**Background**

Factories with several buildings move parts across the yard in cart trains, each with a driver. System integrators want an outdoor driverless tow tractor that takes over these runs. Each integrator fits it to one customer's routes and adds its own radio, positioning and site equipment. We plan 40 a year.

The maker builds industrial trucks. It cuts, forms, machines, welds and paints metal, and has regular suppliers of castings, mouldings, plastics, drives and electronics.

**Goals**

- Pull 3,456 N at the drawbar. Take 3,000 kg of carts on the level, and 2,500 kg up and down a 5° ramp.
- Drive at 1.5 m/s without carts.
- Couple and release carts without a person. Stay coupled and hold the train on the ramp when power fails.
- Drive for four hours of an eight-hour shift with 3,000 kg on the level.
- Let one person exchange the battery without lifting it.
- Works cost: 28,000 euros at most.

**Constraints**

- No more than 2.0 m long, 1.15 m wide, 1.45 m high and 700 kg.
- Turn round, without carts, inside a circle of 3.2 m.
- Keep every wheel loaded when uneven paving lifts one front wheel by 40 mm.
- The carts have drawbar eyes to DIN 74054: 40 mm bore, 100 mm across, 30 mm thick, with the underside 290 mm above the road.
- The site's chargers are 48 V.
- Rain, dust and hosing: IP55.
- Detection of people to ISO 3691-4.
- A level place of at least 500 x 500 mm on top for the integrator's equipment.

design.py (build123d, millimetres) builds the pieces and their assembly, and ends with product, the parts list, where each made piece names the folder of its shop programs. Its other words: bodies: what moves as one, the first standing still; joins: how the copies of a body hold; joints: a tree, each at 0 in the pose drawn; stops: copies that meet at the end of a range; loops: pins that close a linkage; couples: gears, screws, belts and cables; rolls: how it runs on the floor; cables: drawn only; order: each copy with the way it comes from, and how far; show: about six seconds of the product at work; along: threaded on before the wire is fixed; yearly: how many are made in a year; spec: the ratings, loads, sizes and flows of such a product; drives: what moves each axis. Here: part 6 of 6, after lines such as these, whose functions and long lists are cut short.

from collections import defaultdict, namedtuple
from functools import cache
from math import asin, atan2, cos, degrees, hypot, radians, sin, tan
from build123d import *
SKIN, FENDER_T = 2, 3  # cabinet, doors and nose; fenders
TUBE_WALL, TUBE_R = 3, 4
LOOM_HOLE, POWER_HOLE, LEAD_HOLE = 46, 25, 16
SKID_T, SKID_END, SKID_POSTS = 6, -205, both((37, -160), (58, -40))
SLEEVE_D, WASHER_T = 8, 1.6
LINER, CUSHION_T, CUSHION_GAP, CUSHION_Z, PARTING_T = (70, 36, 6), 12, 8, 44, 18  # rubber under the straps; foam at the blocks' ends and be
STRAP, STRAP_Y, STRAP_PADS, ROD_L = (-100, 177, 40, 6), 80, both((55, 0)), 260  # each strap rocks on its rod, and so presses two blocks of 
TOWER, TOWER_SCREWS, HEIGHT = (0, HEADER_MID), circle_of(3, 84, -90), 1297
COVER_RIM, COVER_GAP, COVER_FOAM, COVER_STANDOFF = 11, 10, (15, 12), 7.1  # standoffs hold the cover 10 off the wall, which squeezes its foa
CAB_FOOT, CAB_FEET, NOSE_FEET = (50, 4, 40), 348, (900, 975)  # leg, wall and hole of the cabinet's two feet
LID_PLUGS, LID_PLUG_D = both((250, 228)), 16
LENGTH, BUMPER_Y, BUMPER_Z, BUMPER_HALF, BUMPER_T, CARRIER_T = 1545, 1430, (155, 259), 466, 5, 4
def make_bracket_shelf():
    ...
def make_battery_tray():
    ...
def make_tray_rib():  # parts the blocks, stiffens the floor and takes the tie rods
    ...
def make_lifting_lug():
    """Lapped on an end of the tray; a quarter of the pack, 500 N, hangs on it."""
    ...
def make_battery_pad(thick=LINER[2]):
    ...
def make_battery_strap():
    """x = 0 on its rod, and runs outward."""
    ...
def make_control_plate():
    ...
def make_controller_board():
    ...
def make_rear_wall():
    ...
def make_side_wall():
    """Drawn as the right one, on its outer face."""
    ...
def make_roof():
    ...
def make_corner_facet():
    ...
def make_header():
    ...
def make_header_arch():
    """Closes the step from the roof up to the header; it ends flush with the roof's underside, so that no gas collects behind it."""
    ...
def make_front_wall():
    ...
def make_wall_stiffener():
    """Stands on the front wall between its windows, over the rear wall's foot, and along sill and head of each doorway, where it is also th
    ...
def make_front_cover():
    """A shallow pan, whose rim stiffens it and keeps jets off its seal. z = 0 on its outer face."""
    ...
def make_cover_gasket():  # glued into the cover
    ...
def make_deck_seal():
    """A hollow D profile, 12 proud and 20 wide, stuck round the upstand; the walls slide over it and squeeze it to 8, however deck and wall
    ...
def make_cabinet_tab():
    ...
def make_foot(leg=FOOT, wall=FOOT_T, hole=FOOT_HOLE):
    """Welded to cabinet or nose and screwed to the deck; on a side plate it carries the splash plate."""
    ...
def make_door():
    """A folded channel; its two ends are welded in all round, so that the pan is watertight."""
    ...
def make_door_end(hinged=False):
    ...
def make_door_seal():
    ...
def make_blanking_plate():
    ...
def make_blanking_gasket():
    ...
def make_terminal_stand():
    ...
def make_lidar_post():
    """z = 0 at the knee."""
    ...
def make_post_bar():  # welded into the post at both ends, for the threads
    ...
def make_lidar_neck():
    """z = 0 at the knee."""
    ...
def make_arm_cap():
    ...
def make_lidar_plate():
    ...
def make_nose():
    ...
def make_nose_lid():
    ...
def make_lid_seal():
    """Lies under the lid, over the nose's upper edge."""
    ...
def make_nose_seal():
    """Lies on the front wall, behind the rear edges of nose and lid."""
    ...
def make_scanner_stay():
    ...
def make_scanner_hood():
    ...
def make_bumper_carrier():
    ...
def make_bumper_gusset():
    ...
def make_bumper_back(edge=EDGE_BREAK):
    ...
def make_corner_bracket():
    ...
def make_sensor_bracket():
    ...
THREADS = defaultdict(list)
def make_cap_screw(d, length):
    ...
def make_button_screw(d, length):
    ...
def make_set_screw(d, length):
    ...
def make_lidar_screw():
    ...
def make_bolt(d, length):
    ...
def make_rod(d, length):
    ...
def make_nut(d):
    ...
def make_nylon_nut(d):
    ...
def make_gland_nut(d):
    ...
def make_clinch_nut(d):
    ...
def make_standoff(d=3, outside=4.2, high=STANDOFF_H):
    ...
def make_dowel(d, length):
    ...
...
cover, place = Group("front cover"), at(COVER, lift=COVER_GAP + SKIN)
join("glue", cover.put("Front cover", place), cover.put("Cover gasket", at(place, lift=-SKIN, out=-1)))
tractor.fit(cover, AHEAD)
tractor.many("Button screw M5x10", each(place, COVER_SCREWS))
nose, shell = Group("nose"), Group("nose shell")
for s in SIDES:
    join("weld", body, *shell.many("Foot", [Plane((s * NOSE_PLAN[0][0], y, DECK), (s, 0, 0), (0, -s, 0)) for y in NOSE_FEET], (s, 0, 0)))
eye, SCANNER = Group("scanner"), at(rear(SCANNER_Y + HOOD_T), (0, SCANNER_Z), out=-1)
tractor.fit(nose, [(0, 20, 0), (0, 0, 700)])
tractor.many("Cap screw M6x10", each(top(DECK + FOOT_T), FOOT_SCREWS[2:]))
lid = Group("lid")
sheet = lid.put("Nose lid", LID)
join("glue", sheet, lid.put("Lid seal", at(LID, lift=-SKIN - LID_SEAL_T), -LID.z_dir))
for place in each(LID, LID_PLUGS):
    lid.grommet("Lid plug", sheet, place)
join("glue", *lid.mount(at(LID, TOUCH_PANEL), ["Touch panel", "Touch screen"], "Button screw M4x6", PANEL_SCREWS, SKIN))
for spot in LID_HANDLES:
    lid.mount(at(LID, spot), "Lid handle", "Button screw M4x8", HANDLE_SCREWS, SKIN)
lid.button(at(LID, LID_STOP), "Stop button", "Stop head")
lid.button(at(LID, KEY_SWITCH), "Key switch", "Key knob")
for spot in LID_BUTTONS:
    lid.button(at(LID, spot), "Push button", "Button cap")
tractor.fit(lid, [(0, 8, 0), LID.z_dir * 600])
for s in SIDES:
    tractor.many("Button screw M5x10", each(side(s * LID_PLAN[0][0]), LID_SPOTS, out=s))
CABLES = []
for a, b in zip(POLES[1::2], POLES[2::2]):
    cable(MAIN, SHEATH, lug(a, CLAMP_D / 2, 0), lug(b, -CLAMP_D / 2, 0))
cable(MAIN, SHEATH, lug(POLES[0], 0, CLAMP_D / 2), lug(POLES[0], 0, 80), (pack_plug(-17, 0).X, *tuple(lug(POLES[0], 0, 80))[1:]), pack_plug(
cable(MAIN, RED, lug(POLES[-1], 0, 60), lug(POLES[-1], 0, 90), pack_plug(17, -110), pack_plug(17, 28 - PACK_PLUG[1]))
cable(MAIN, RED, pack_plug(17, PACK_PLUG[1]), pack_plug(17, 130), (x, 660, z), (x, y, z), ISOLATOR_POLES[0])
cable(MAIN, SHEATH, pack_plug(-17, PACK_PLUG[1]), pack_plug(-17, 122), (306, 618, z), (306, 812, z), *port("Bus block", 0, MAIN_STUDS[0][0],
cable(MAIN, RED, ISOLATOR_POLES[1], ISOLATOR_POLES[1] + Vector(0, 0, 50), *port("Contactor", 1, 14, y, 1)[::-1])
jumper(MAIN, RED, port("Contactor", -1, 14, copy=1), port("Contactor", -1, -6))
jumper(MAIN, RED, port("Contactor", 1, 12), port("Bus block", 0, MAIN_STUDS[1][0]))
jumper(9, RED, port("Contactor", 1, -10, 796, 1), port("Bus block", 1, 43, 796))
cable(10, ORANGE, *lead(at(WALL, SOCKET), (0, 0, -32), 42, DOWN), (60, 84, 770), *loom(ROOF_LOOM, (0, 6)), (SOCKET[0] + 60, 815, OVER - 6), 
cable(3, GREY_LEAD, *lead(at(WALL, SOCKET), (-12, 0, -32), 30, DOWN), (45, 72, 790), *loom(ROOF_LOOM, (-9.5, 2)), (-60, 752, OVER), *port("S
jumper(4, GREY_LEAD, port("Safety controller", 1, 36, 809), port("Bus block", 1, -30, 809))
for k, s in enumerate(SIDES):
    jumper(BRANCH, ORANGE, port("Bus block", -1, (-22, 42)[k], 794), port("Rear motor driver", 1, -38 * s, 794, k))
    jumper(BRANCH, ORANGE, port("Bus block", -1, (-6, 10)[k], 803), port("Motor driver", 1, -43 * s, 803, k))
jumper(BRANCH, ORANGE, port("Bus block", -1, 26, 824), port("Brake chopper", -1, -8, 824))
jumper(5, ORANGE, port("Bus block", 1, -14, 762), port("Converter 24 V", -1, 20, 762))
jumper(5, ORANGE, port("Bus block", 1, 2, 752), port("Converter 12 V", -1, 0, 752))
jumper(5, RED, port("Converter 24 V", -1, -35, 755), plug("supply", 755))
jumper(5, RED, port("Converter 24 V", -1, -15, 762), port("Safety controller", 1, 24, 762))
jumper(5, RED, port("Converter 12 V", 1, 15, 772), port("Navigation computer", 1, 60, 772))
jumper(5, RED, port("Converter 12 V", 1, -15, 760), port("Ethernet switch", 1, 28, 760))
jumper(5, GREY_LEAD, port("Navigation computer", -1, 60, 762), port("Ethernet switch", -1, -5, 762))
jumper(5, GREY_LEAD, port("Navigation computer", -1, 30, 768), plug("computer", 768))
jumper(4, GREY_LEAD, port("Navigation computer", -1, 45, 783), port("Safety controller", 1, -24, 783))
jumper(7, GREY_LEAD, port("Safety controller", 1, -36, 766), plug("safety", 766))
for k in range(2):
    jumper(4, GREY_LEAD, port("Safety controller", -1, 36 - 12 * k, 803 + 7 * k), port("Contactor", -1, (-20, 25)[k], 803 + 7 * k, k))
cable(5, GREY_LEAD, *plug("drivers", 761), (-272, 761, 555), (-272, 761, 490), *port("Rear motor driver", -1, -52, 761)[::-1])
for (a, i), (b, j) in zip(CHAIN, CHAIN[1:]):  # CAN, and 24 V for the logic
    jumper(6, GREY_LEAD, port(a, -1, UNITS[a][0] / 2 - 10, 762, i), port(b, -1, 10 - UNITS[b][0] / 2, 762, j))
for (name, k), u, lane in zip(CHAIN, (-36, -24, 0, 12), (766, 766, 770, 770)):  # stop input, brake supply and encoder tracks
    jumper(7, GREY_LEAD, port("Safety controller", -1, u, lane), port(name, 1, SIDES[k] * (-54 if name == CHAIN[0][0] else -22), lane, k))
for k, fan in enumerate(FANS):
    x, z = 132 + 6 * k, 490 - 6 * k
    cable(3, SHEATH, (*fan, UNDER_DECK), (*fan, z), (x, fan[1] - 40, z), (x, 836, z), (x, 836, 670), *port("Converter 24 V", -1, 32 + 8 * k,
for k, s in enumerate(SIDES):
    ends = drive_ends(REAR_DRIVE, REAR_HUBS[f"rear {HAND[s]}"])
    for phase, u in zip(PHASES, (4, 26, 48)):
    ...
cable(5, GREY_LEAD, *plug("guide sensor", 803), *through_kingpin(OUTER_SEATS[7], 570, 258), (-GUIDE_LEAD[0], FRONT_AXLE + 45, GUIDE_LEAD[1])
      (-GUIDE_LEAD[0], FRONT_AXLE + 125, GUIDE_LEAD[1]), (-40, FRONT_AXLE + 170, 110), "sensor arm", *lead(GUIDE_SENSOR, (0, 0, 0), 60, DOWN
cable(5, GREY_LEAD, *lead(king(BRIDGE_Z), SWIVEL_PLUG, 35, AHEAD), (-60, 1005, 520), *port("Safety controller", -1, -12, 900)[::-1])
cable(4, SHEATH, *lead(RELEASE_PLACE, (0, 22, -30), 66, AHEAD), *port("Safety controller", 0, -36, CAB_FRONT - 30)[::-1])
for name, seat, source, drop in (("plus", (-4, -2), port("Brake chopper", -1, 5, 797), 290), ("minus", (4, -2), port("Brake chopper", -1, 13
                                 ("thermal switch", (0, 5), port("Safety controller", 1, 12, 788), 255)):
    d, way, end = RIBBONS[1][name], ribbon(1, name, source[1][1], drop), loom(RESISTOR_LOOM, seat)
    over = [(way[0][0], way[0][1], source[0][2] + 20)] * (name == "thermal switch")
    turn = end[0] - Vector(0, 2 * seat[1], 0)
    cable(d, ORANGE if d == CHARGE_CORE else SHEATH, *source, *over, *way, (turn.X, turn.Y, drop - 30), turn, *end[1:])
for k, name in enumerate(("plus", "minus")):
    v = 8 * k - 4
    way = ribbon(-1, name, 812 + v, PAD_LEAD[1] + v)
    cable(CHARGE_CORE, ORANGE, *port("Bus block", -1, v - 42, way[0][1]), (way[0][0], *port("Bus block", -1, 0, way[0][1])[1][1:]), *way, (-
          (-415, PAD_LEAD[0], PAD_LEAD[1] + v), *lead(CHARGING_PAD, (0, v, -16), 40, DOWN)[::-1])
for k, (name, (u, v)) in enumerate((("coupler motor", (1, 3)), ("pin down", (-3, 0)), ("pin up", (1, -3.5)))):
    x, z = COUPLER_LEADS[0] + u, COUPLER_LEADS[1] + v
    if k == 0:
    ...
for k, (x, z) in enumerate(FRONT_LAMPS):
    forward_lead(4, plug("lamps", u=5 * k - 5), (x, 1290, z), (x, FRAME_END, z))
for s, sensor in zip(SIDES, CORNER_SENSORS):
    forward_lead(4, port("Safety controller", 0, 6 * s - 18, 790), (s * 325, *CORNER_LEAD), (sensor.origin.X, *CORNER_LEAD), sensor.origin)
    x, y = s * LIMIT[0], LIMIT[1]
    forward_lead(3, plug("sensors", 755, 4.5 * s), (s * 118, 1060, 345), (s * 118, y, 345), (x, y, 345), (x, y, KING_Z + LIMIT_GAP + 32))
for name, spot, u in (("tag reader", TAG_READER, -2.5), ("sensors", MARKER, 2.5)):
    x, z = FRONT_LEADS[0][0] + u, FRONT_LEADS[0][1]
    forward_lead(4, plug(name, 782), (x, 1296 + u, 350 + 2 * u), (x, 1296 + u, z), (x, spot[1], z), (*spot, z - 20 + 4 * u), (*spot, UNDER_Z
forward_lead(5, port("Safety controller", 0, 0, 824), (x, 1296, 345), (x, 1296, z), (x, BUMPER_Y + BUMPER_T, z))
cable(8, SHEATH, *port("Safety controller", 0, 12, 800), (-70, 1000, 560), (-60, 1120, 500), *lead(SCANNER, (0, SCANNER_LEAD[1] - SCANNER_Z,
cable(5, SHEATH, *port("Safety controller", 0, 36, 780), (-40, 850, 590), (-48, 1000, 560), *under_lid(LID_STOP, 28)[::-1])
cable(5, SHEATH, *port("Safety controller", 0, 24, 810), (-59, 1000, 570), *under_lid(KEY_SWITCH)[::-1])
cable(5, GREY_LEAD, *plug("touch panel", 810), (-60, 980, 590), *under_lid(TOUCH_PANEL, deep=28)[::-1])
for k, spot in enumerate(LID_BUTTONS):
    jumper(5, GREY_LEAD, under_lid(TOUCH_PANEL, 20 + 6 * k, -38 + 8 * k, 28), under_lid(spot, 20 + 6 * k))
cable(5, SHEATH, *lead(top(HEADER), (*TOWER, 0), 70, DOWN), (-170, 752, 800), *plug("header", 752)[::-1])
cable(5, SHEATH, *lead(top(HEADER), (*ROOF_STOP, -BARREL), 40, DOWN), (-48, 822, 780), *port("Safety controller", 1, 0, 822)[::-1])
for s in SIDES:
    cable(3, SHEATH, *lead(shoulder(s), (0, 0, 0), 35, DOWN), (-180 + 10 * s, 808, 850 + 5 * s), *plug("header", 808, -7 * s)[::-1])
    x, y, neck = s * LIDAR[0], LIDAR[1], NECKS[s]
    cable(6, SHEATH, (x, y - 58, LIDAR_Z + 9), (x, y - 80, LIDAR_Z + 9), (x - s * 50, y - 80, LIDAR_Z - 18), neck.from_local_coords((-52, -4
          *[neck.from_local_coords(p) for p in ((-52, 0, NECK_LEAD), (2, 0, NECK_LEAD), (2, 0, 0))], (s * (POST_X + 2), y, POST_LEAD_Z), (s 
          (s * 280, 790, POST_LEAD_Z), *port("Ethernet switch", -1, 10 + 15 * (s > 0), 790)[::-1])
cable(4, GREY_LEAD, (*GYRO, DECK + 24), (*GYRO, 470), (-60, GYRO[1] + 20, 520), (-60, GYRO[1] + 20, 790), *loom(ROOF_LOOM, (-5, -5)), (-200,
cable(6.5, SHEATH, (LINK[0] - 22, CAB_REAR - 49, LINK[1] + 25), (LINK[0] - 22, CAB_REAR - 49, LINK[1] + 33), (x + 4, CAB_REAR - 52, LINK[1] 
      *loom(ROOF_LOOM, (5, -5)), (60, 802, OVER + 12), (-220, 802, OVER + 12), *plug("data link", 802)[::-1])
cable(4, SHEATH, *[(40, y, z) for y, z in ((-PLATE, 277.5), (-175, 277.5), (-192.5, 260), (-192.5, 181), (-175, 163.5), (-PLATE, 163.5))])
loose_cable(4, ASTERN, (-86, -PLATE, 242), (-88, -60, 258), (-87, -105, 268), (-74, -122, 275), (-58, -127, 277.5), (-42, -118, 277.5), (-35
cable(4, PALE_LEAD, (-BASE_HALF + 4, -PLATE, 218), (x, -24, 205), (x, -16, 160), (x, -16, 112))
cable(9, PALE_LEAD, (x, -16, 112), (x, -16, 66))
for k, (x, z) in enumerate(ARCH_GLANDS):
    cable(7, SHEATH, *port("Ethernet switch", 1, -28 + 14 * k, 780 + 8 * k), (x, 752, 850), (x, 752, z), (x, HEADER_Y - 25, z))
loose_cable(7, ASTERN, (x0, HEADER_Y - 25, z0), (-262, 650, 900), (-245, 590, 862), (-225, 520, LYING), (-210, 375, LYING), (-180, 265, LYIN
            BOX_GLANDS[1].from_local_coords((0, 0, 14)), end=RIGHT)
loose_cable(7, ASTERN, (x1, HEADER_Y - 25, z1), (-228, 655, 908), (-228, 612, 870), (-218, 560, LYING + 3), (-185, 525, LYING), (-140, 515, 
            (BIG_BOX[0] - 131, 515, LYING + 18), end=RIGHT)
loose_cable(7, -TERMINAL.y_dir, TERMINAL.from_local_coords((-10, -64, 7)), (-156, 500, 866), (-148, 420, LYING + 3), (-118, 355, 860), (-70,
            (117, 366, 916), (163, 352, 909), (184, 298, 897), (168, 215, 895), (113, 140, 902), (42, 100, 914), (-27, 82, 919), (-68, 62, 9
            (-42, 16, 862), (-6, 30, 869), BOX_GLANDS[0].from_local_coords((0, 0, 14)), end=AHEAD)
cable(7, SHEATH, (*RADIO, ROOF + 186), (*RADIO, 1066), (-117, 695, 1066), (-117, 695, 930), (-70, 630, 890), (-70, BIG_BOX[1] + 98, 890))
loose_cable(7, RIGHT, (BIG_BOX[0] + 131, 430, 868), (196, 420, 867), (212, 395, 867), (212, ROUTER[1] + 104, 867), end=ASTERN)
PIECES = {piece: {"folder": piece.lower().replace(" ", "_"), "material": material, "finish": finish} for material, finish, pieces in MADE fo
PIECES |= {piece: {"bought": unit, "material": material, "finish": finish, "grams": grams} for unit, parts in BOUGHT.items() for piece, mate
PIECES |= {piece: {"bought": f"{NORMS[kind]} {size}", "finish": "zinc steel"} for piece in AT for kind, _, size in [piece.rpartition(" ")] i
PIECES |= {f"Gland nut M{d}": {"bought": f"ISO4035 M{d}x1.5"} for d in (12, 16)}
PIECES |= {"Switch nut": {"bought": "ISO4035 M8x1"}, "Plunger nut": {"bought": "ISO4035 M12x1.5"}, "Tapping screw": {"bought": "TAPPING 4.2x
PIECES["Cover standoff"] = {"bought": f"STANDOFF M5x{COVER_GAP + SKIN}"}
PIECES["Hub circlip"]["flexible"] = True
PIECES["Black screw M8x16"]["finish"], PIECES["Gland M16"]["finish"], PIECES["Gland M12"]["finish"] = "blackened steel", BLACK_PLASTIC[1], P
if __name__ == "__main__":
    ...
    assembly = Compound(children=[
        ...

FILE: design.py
        *[place * make_bracket_shelf() for place in AT["Bracket shelf"]],  # Bracket shelf
        AT["Sensor bracket"][0] * make_sensor_bracket(),  # Sensor bracket-1
        AT["Tag reader"][0] * make_floor_sensor("Tag reader", 100),  # Tag reader-1
        AT["Marker sensor"][0] * make_floor_sensor("Marker sensor", 72),  # Marker sensor-1
        AT["Bumper carrier"][0] * make_bumper_carrier(),  # Bumper carrier-1
        AT["Bumper back"][0] * make_bumper_back(),  # Bumper back-1
        *[place * make_bumper_gusset() for place in AT["Bumper gusset"]],  # Bumper gusset
        AT["Bumper"][0] * make_bumper(),  # Bumper-1
        *[place * make_corner_bracket() for place in AT["Corner bracket"]],  # Corner bracket
        *[place * make_corner_sensor() for place in AT["Corner sensor"]],  # Corner sensor
        AT["Gyro"][0] * make_gyro(),  # Gyro-1
        AT["Battery tray"][0] * make_battery_tray(),  # Battery tray-1
        *[place * make_tray_rib() for place in AT["Tray rib"]],  # Tray rib
        *[place * make_lifting_lug() for place in AT["Lifting lug"]],  # Lifting lug
        *[place * make_track_stud() for place in AT["Track stud"]],  # Track stud
        *[place * make_track_roller() for place in AT["Track roller"]],  # Track roller
        AT["Plunger body"][0] * make_plunger_body(),  # Plunger body-1
        AT["Plunger pin"][0] * make_plunger_pin(),  # Plunger pin-1
        AT["Plunger nut"][0] * make_gland_nut(12),  # Plunger nut-1
        *[place * make_battery_pad() for place in AT["Battery pad"]],  # Battery pad
        *[place * make_battery_pad(CUSHION_T) for place in AT["Battery cushion"]],  # Battery cushion
        *[place * make_battery_pad(PARTING_T) for place in AT["Battery spacer"]],  # Battery spacer
        *[place * make_battery() for place in AT["Battery"]],  # Battery
        *[place * make_battery_strap() for place in AT["Battery strap"]],  # Battery strap
        *[place * make_pack_handle() for place in AT["Pack handle"]],  # Pack handle
        *[place * make_pole_clamp() for place in AT["Pole clamp"]],  # Pole clamp
        AT["Main fuse"][0] * make_main_fuse(),  # Main fuse-1
        AT["Battery plug"][0] * make_battery_plug(-1),  # Battery plug-1
        AT["Battery socket"][0] * make_battery_plug(1),  # Battery socket-1
        AT["Control plate"][0] * make_control_plate(),  # Control plate-1
        *[place * make_standoff() for place in AT["Standoff"]],  # Standoff
        AT["Controller board"][0] * make_controller_board(),  # Controller board-1
        AT["Supply socket"][0] * make_board_socket("Supply socket"),  # Supply socket-1
        *[place * make_board_socket("Board socket") for place in AT["Board socket"]],  # Board socket
        *[place * make_board_socket("Serial socket") for place in AT["Serial socket"]],  # Serial socket
        AT["Safety socket"][0] * make_board_socket("Safety socket"),  # Safety socket-1
        AT["Coupler socket"][0] * make_board_socket("Coupler socket"),  # Coupler socket-1
        AT["Lamp socket"][0] * make_board_socket("Lamp socket"),  # Lamp socket-1
        AT["Header socket"][0] * make_board_socket("Header socket"),  # Header socket-1
        AT["Sensor socket"][0] * make_board_socket("Sensor socket"),  # Sensor socket-1
        *[place * make_unit("Motor driver") for place in AT["Motor driver"]],  # Motor driver
        *[place * make_unit("Rear motor driver") for place in AT["Rear motor driver"]],  # Rear motor driver
        AT["Safety controller"][0] * make_unit("Safety controller"),  # Safety controller-1
        AT["Bus block"][0] * make_unit("Bus block"),  # Bus block-1
        *[place * make_unit("Contactor") for place in AT["Contactor"]],  # Contactor
        AT["Brake chopper"][0] * make_unit("Brake chopper"),  # Brake chopper-1
        AT["Navigation computer"][0] * make_unit("Navigation computer"),  # Navigation computer-1
        AT["Ethernet switch"][0] * make_unit("Ethernet switch"),  # Ethernet switch-1
        AT["Converter 24 V"][0] * make_unit("Converter 24 V"),  # Converter 24 V-1
        AT["Converter 12 V"][0] * make_unit("Converter 12 V"),  # Converter 12 V-1
        AT["Header"][0] * make_header(),  # Header-1
        AT["Header arch"][0] * make_header_arch(),  # Header arch-1
        AT["Front wall"][0] * make_front_wall(),  # Front wall-1
        *[place * make_wall_stiffener() for place in AT["Wall stiffener"]],  # Wall stiffener
        *[place * make_side_wall() for place in AT["Side wall"]],  # Side wall
        AT["Rear wall"][0] * make_rear_wall(),  # Rear wall-1
        AT["Roof"][0] * make_roof(),  # Roof-1
        *[place * make_corner_facet() for place in AT["Corner facet"]],  # Corner facet
        *[place * make_cabinet_tab() for place in AT["Cabinet tab"]],  # Cabinet tab
        *[place * make_foot(*CAB_FOOT) for place in AT["Cabinet foot"]],  # Cabinet foot
        *[place * make_standoff(5, COVER_STANDOFF, COVER_GAP + SKIN) for place in AT["Cover standoff"]],  # Cover standoff
        AT["Nose seal"][0] * make_nose_seal(),  # Nose seal-1
        AT["Blanking gasket"][0] * make_blanking_gasket(),  # Blanking gasket-1
        AT["Blanking plate"][0] * make_blanking_plate(),  # Blanking plate-1
        AT["Blanking plug"][0] * make_blanking_plug(),  # Blanking plug-1
        AT["Charge socket"][0] * make_charge_socket(),  # Charge socket-1
        AT["Socket flap"][0] * make_socket_flap(),  # Socket flap-1
        AT["Data link"][0] * make_data_link(),  # Data link-1
        AT["Link hood"][0] * make_link_hood(),  # Link hood-1
        AT["Link plug"][0] * make_link_plug(),  # Link plug-1
        AT["Link lens"][0] * make_link_lens(),  # Link lens-1
        AT["Isolator"][0] * make_isolator(),  # Isolator-1
        AT["Release case"][0] * make_release_case(),  # Release case-1

        AT["Release lever"][0] * make_release_lever(),  # Release lever-1
        AT["Tower base"][0] * make_tower_base(),  # Tower base-1
        AT["Amber lens"][0] * make_tower_lens(1),  # Amber lens-1
        AT["Red lens"][0] * make_tower_lens(2),  # Red lens-1
        AT["Tower cap"][0] * make_tower_cap(),  # Tower cap-1
        *[place * make_button_body("Stop button", 16) for place in AT["Stop button"]],  # Stop button
        *[place * make_stop_head() for place in AT["Stop head"]],  # Stop head
        *[place * make_button_nut() for place in AT["Button nut"]],  # Button nut
        AT["Equipment box"][0] * make_big_box(),  # Equipment box-1
        AT["Equipment box lid"][0] * make_big_box_lid(),  # Equipment box lid-1
        *[place * make_box_catch() for place in AT["Box catch"]],  # Box catch
        AT["Switch box"][0] * make_small_box(),  # Switch box-1
        *[place * make_box_gland() for place in AT["Box gland"]],  # Box gland
        AT["Box knob"][0] * make_box_knob(16, 28),  # Box knob-1
        AT["Box button"][0] * make_box_knob(28, 16),  # Box button-1
        AT["Radio router"][0] * make_router(),  # Radio router-1
        AT["Router lid"][0] * make_router_lid(),  # Router lid-1
        AT["Position receiver"][0] * make_receiver(),  # Position receiver-1
        AT["Terminal stand"][0] * make_terminal_stand(),  # Terminal stand-1
        AT["Roof terminal"][0] * make_terminal(),  # Roof terminal-1
        AT["Terminal screen"][0] * make_terminal_screen(),  # Terminal screen-1
        *[place * make_flasher() for place in AT["Flasher"]],  # Flasher
        *[place * make_lidar_post() for place in AT["Lidar post"]],  # Lidar post
        *[place * make_post_bar() for place in AT["Post bar"]],  # Post bar
        *[place * make_lidar_neck() for place in AT["Lidar neck"]],  # Lidar neck
        *[place * make_arm_cap() for place in AT["Arm cap"]],  # Arm cap
        *[place * make_grommet(LEAD_HOLE, SKIN + TUBE_WALL, 6) for place in AT["Post grommet"]],  # Post grommet
        *[place * make_grommet(12, TUBE_WALL, 6) for place in AT["Arm grommet"]],  # Arm grommet
        *[place * make_lidar_plate() for place in AT["Lidar plate"]],  # Lidar plate
        *[place * make_lidar_base() for place in AT["Lidar base"]],  # Lidar base
        *[place * make_lidar_rotor() for place in AT["Lidar rotor"]],  # Lidar rotor
        *[place * make_lidar_window() for place in AT["Lidar window"]],  # Lidar window
        *[place * make_lidar_cap() for place in AT["Lidar cap"]],  # Lidar cap
        *[place * make_lidar_screw() for place in AT["Lidar screw"]],  # Lidar screw
        *[place * make_door_seal() for place in AT["Door seal"]],  # Door seal
        *[place * make_door() for place in AT["Door"]],  # Door
        *[place * make_door_end() for place in AT["Door end"]],  # Door end
        *[place * make_door_end(True) for place in AT["Door hinge end"]],  # Door hinge end
        *[place * make_latch_case() for place in AT["Latch case"]],  # Latch case
        *[place * make_latch_handle() for place in AT["Latch handle"]],  # Latch handle
        *[place * make_hinge_leaf() for place in AT["Hinge leaf"]],  # Hinge leaf
        *[place * make_leaf_gasket() for place in AT["Leaf gasket"]],  # Leaf gasket
        *[place * make_hinge_frame() for place in AT["Hinge frame"]],  # Hinge frame
        *[place * make_frame_gasket() for place in AT["Frame gasket"]],  # Frame gasket
        *[place * make_latch_cam() for place in AT["Latch cam"]],  # Latch cam
        AT["Deck seal"][0] * make_deck_seal(),  # Deck seal-1
        AT["Cover gasket"][0] * make_cover_gasket(),  # Cover gasket-1
        AT["Front cover"][0] * make_front_cover(),  # Front cover-1
        AT["Nose"][0] * make_nose(),  # Nose-1
        AT["Sheet grommet"][0] * make_grommet(LEAD_HOLE, SKIN, 8),  # Sheet grommet-1
        AT["Scanner stay"][0] * make_scanner_stay(),  # Scanner stay-1
        AT["Scanner hood"][0] * make_scanner_hood(),  # Scanner hood-1
        AT["Scanner"][0] * make_scanner(),  # Scanner-1
        AT["Scanner window"][0] * make_scanner_window(),  # Scanner window-1
        AT["Nose lid"][0] * make_nose_lid(),  # Nose lid-1
        AT["Lid seal"][0] * make_lid_seal(),  # Lid seal-1
        *[place * make_hole_plug(LID_PLUG_D, SKIN) for place in AT["Lid plug"]],  # Lid plug
        AT["Touch panel"][0] * make_touch_panel(),  # Touch panel-1
        AT["Touch screen"][0] * make_touch_screen(),  # Touch screen-1
        *[place * make_lid_handle() for place in AT["Lid handle"]],  # Lid handle
        AT["Key switch"][0] * make_button_body("Key switch", 11),  # Key switch-1
        AT["Key knob"][0] * make_key_knob(),  # Key knob-1
        *[place * make_button_body("Push button", 9) for place in AT["Push button"]],  # Push button
        *[place * make_button_cap() for place in AT["Button cap"]],  # Button cap
        *[place * make_button_screw(8, 16) for place in AT["Black screw M8x16"]],  # Black screw M8x16
        *[place * make_bolt(10, 20) for place in AT["Bolt M10x20"]],  # Bolt M10x20
        *[place * make_bolt(6, 12) for place in AT["Bolt M6x12"]],  # Bolt M6x12
        *[place * make_bolt(8, 14) for place in AT["Bolt M8x14"]],  # Bolt M8x14
        *[place * make_bolt(8, 16) for place in AT["Bolt M8x16"]],  # Bolt M8x16
        *[place * make_button_screw(4, 10) for place in AT["Button screw M4x10"]],  # Button screw M4x10
        *[place * make_button_screw(4, 12) for place in AT["Button screw M4x12"]],  # Button screw M4x12
        *[place * make_button_screw(4, 6) for place in AT["Button screw M4x6"]],  # Button screw M4x6
        *[place * make_button_screw(4, 8) for place in AT["Button screw M4x8"]],  # Button screw M4x8
        *[place * make_button_screw(5, 10) for place in AT["Button screw M5x10"]],  # Button screw M5x10
        *[place * make_button_screw(5, 12) for place in AT["Button screw M5x12"]],  # Button screw M5x12
        *[place * make_button_screw(5, 14) for place in AT["Button screw M5x14"]],  # Button screw M5x14
        *[place * make_button_screw(5, 16) for place in AT["Button screw M5x16"]],  # Button screw M5x16
        *[place * make_button_screw(6, 10) for place in AT["Button screw M6x10"]],  # Button screw M6x10
        *[place * make_button_screw(6, 12) for place in AT["Button screw M6x12"]],  # Button screw M6x12
        *[place * make_button_screw(6, 16) for place in AT["Button screw M6x16"]],  # Button screw M6x16
        *[place * make_button_screw(6, 8) for place in AT["Button screw M6x8"]],  # Button screw M6x8
        *[place * make_cap_screw(10, 18) for place in AT["Cap screw M10x18"]],  # Cap screw M10x18
        *[place * make_cap_screw(10, 30) for place in AT["Cap screw M10x30"]],  # Cap screw M10x30
        *[place * make_cap_screw(10, 35) for place in AT["Cap screw M10x35"]],  # Cap screw M10x35
        *[place * make_cap_screw(3, 20) for place in AT["Cap screw M3x20"]],  # Cap screw M3x20
        *[place * make_cap_screw(3, 8) for place in AT["Cap screw M3x8"]],  # Cap screw M3x8
        *[place * make_cap_screw(4, 10) for place in AT["Cap screw M4x10"]],  # Cap screw M4x10
        *[place * make_cap_screw(4, 16) for place in AT["Cap screw M4x16"]],  # Cap screw M4x16
        *[place * make_cap_screw(4, 20) for place in AT["Cap screw M4x20"]],  # Cap screw M4x20
        *[place * make_cap_screw(4, 40) for place in AT["Cap screw M4x40"]],  # Cap screw M4x40
        *[place * make_cap_screw(5, 16) for place in AT["Cap screw M5x16"]],  # Cap screw M5x16
        *[place * make_cap_screw(6, 10) for place in AT["Cap screw M6x10"]],  # Cap screw M6x10
        *[place * make_cap_screw(6, 16) for place in AT["Cap screw M6x16"]],  # Cap screw M6x16
        *[place * make_cap_screw(6, 20) for place in AT["Cap screw M6x20"]],  # Cap screw M6x20
        *[place * make_cap_screw(6, 30) for place in AT["Cap screw M6x30"]],  # Cap screw M6x30
        *[place * make_cap_screw(8, 12) for place in AT["Cap screw M8x12"]],  # Cap screw M8x12
        *[place * make_cap_screw(8, 25) for place in AT["Cap screw M8x25"]],  # Cap screw M8x25
        *[place * make_clinch_nut(4) for place in AT["Clinch nut M4"]],  # Clinch nut M4
        *[place * make_clinch_nut(5) for place in AT["Clinch nut M5"]],  # Clinch nut M5
        *[place * make_clinch_nut(6) for place in AT["Clinch nut M6"]],  # Clinch nut M6
        *[place * make_dowel(4, 12) for place in AT["Dowel 4x12"]],  # Dowel 4x12
        AT["Dowel 8x40"][0] * make_dowel(8, 40),  # Dowel 8x40-1
        AT["Gland M12"][0] * make_gland(12),  # Gland M12-1
        *[place * make_gland(16) for place in AT["Gland M16"]],  # Gland M16
        AT["Gland nut M12"][0] * make_gland_nut(12),  # Gland nut M12-1
        *[place * make_gland_nut(16) for place in AT["Gland nut M16"]],  # Gland nut M16
        *[place * make_nut(12) for place in AT["Nut M12"]],  # Nut M12
        *[place * make_nylon_nut(6) for place in AT["Nylon nut M6"]],  # Nylon nut M6
        *[place * make_nylon_nut(8) for place in AT["Nylon nut M8"]],  # Nylon nut M8
        AT["Set screw M4x6"][0] * make_set_screw(4, 6),  # Set screw M4x6-1
        *[place * make_set_screw(5, 6) for place in AT["Set screw M5x6"]],  # Set screw M5x6
        *[place * make_set_screw(8, 8) for place in AT["Set screw M8x8"]],  # Set screw M8x8
        *[place * make_rod(6, ROD_L) for place in AT["Tie rod M6x260"]],  # Tie rod M6x260
        *[place * make_plain_ring(6.4, 12, WASHER_T) for place in AT["Washer M6"]],  # Washer M6
    ])

product = {
    "name": "Outdoor driverless tow tractor",
    "yearly": 40,
    "pieces": {piece: {**entry, "threads": THREADS[piece]} if piece in THREADS else entry for piece, entry in PIECES.items()},
    "bodies": BODIES,
    "joins": JOINS,
    "joints": JOINTS,
    "stops": STOPS,
    "loops": LOOPS,
    "couples": COUPLES,
    "drives": DRIVES,
    "rolls": {"along": AHEAD, "wheels": TYRES},
    "cables": CABLES,
    "order": tractor.steps,
    "show": [
        {"move": {"pin lever": 51, "left lidar rotor": 360, "right lidar rotor": 360}, "light": True, "seconds": 1.2},
        {"move": {"roll": 700, "left lidar rotor": 1080, "right lidar rotor": 1080}, "seconds": 1.8},
        {"move": {"steer": 60, "left lidar rotor": 1440, "right lidar rotor": 1440}, "seconds": 1},
        {"move": {"steer": -40, "left lidar rotor": 1800, "right lidar rotor": 1800}, "seconds": 1.2},
        {"move": {"steer": 0, "roll": 900}, "seconds": 0.8},
        {"move": {"pin lever": 0}, "seconds": 0.8},
    ],
    "spec": {
        "grams": 580000,
        "size": [None, LENGTH - SKID_END, HEIGHT],
        "volts": 48,
        "watts": 5600,  # 4500 at the four motors' shafts
        "ip": 55,
        "loads": [{"on": "Lower jaw-1", "newtons": 3456, "way": ASTERN}],  # the rated pull, with the drawbar's eye lying on the lower jaw
    },
}
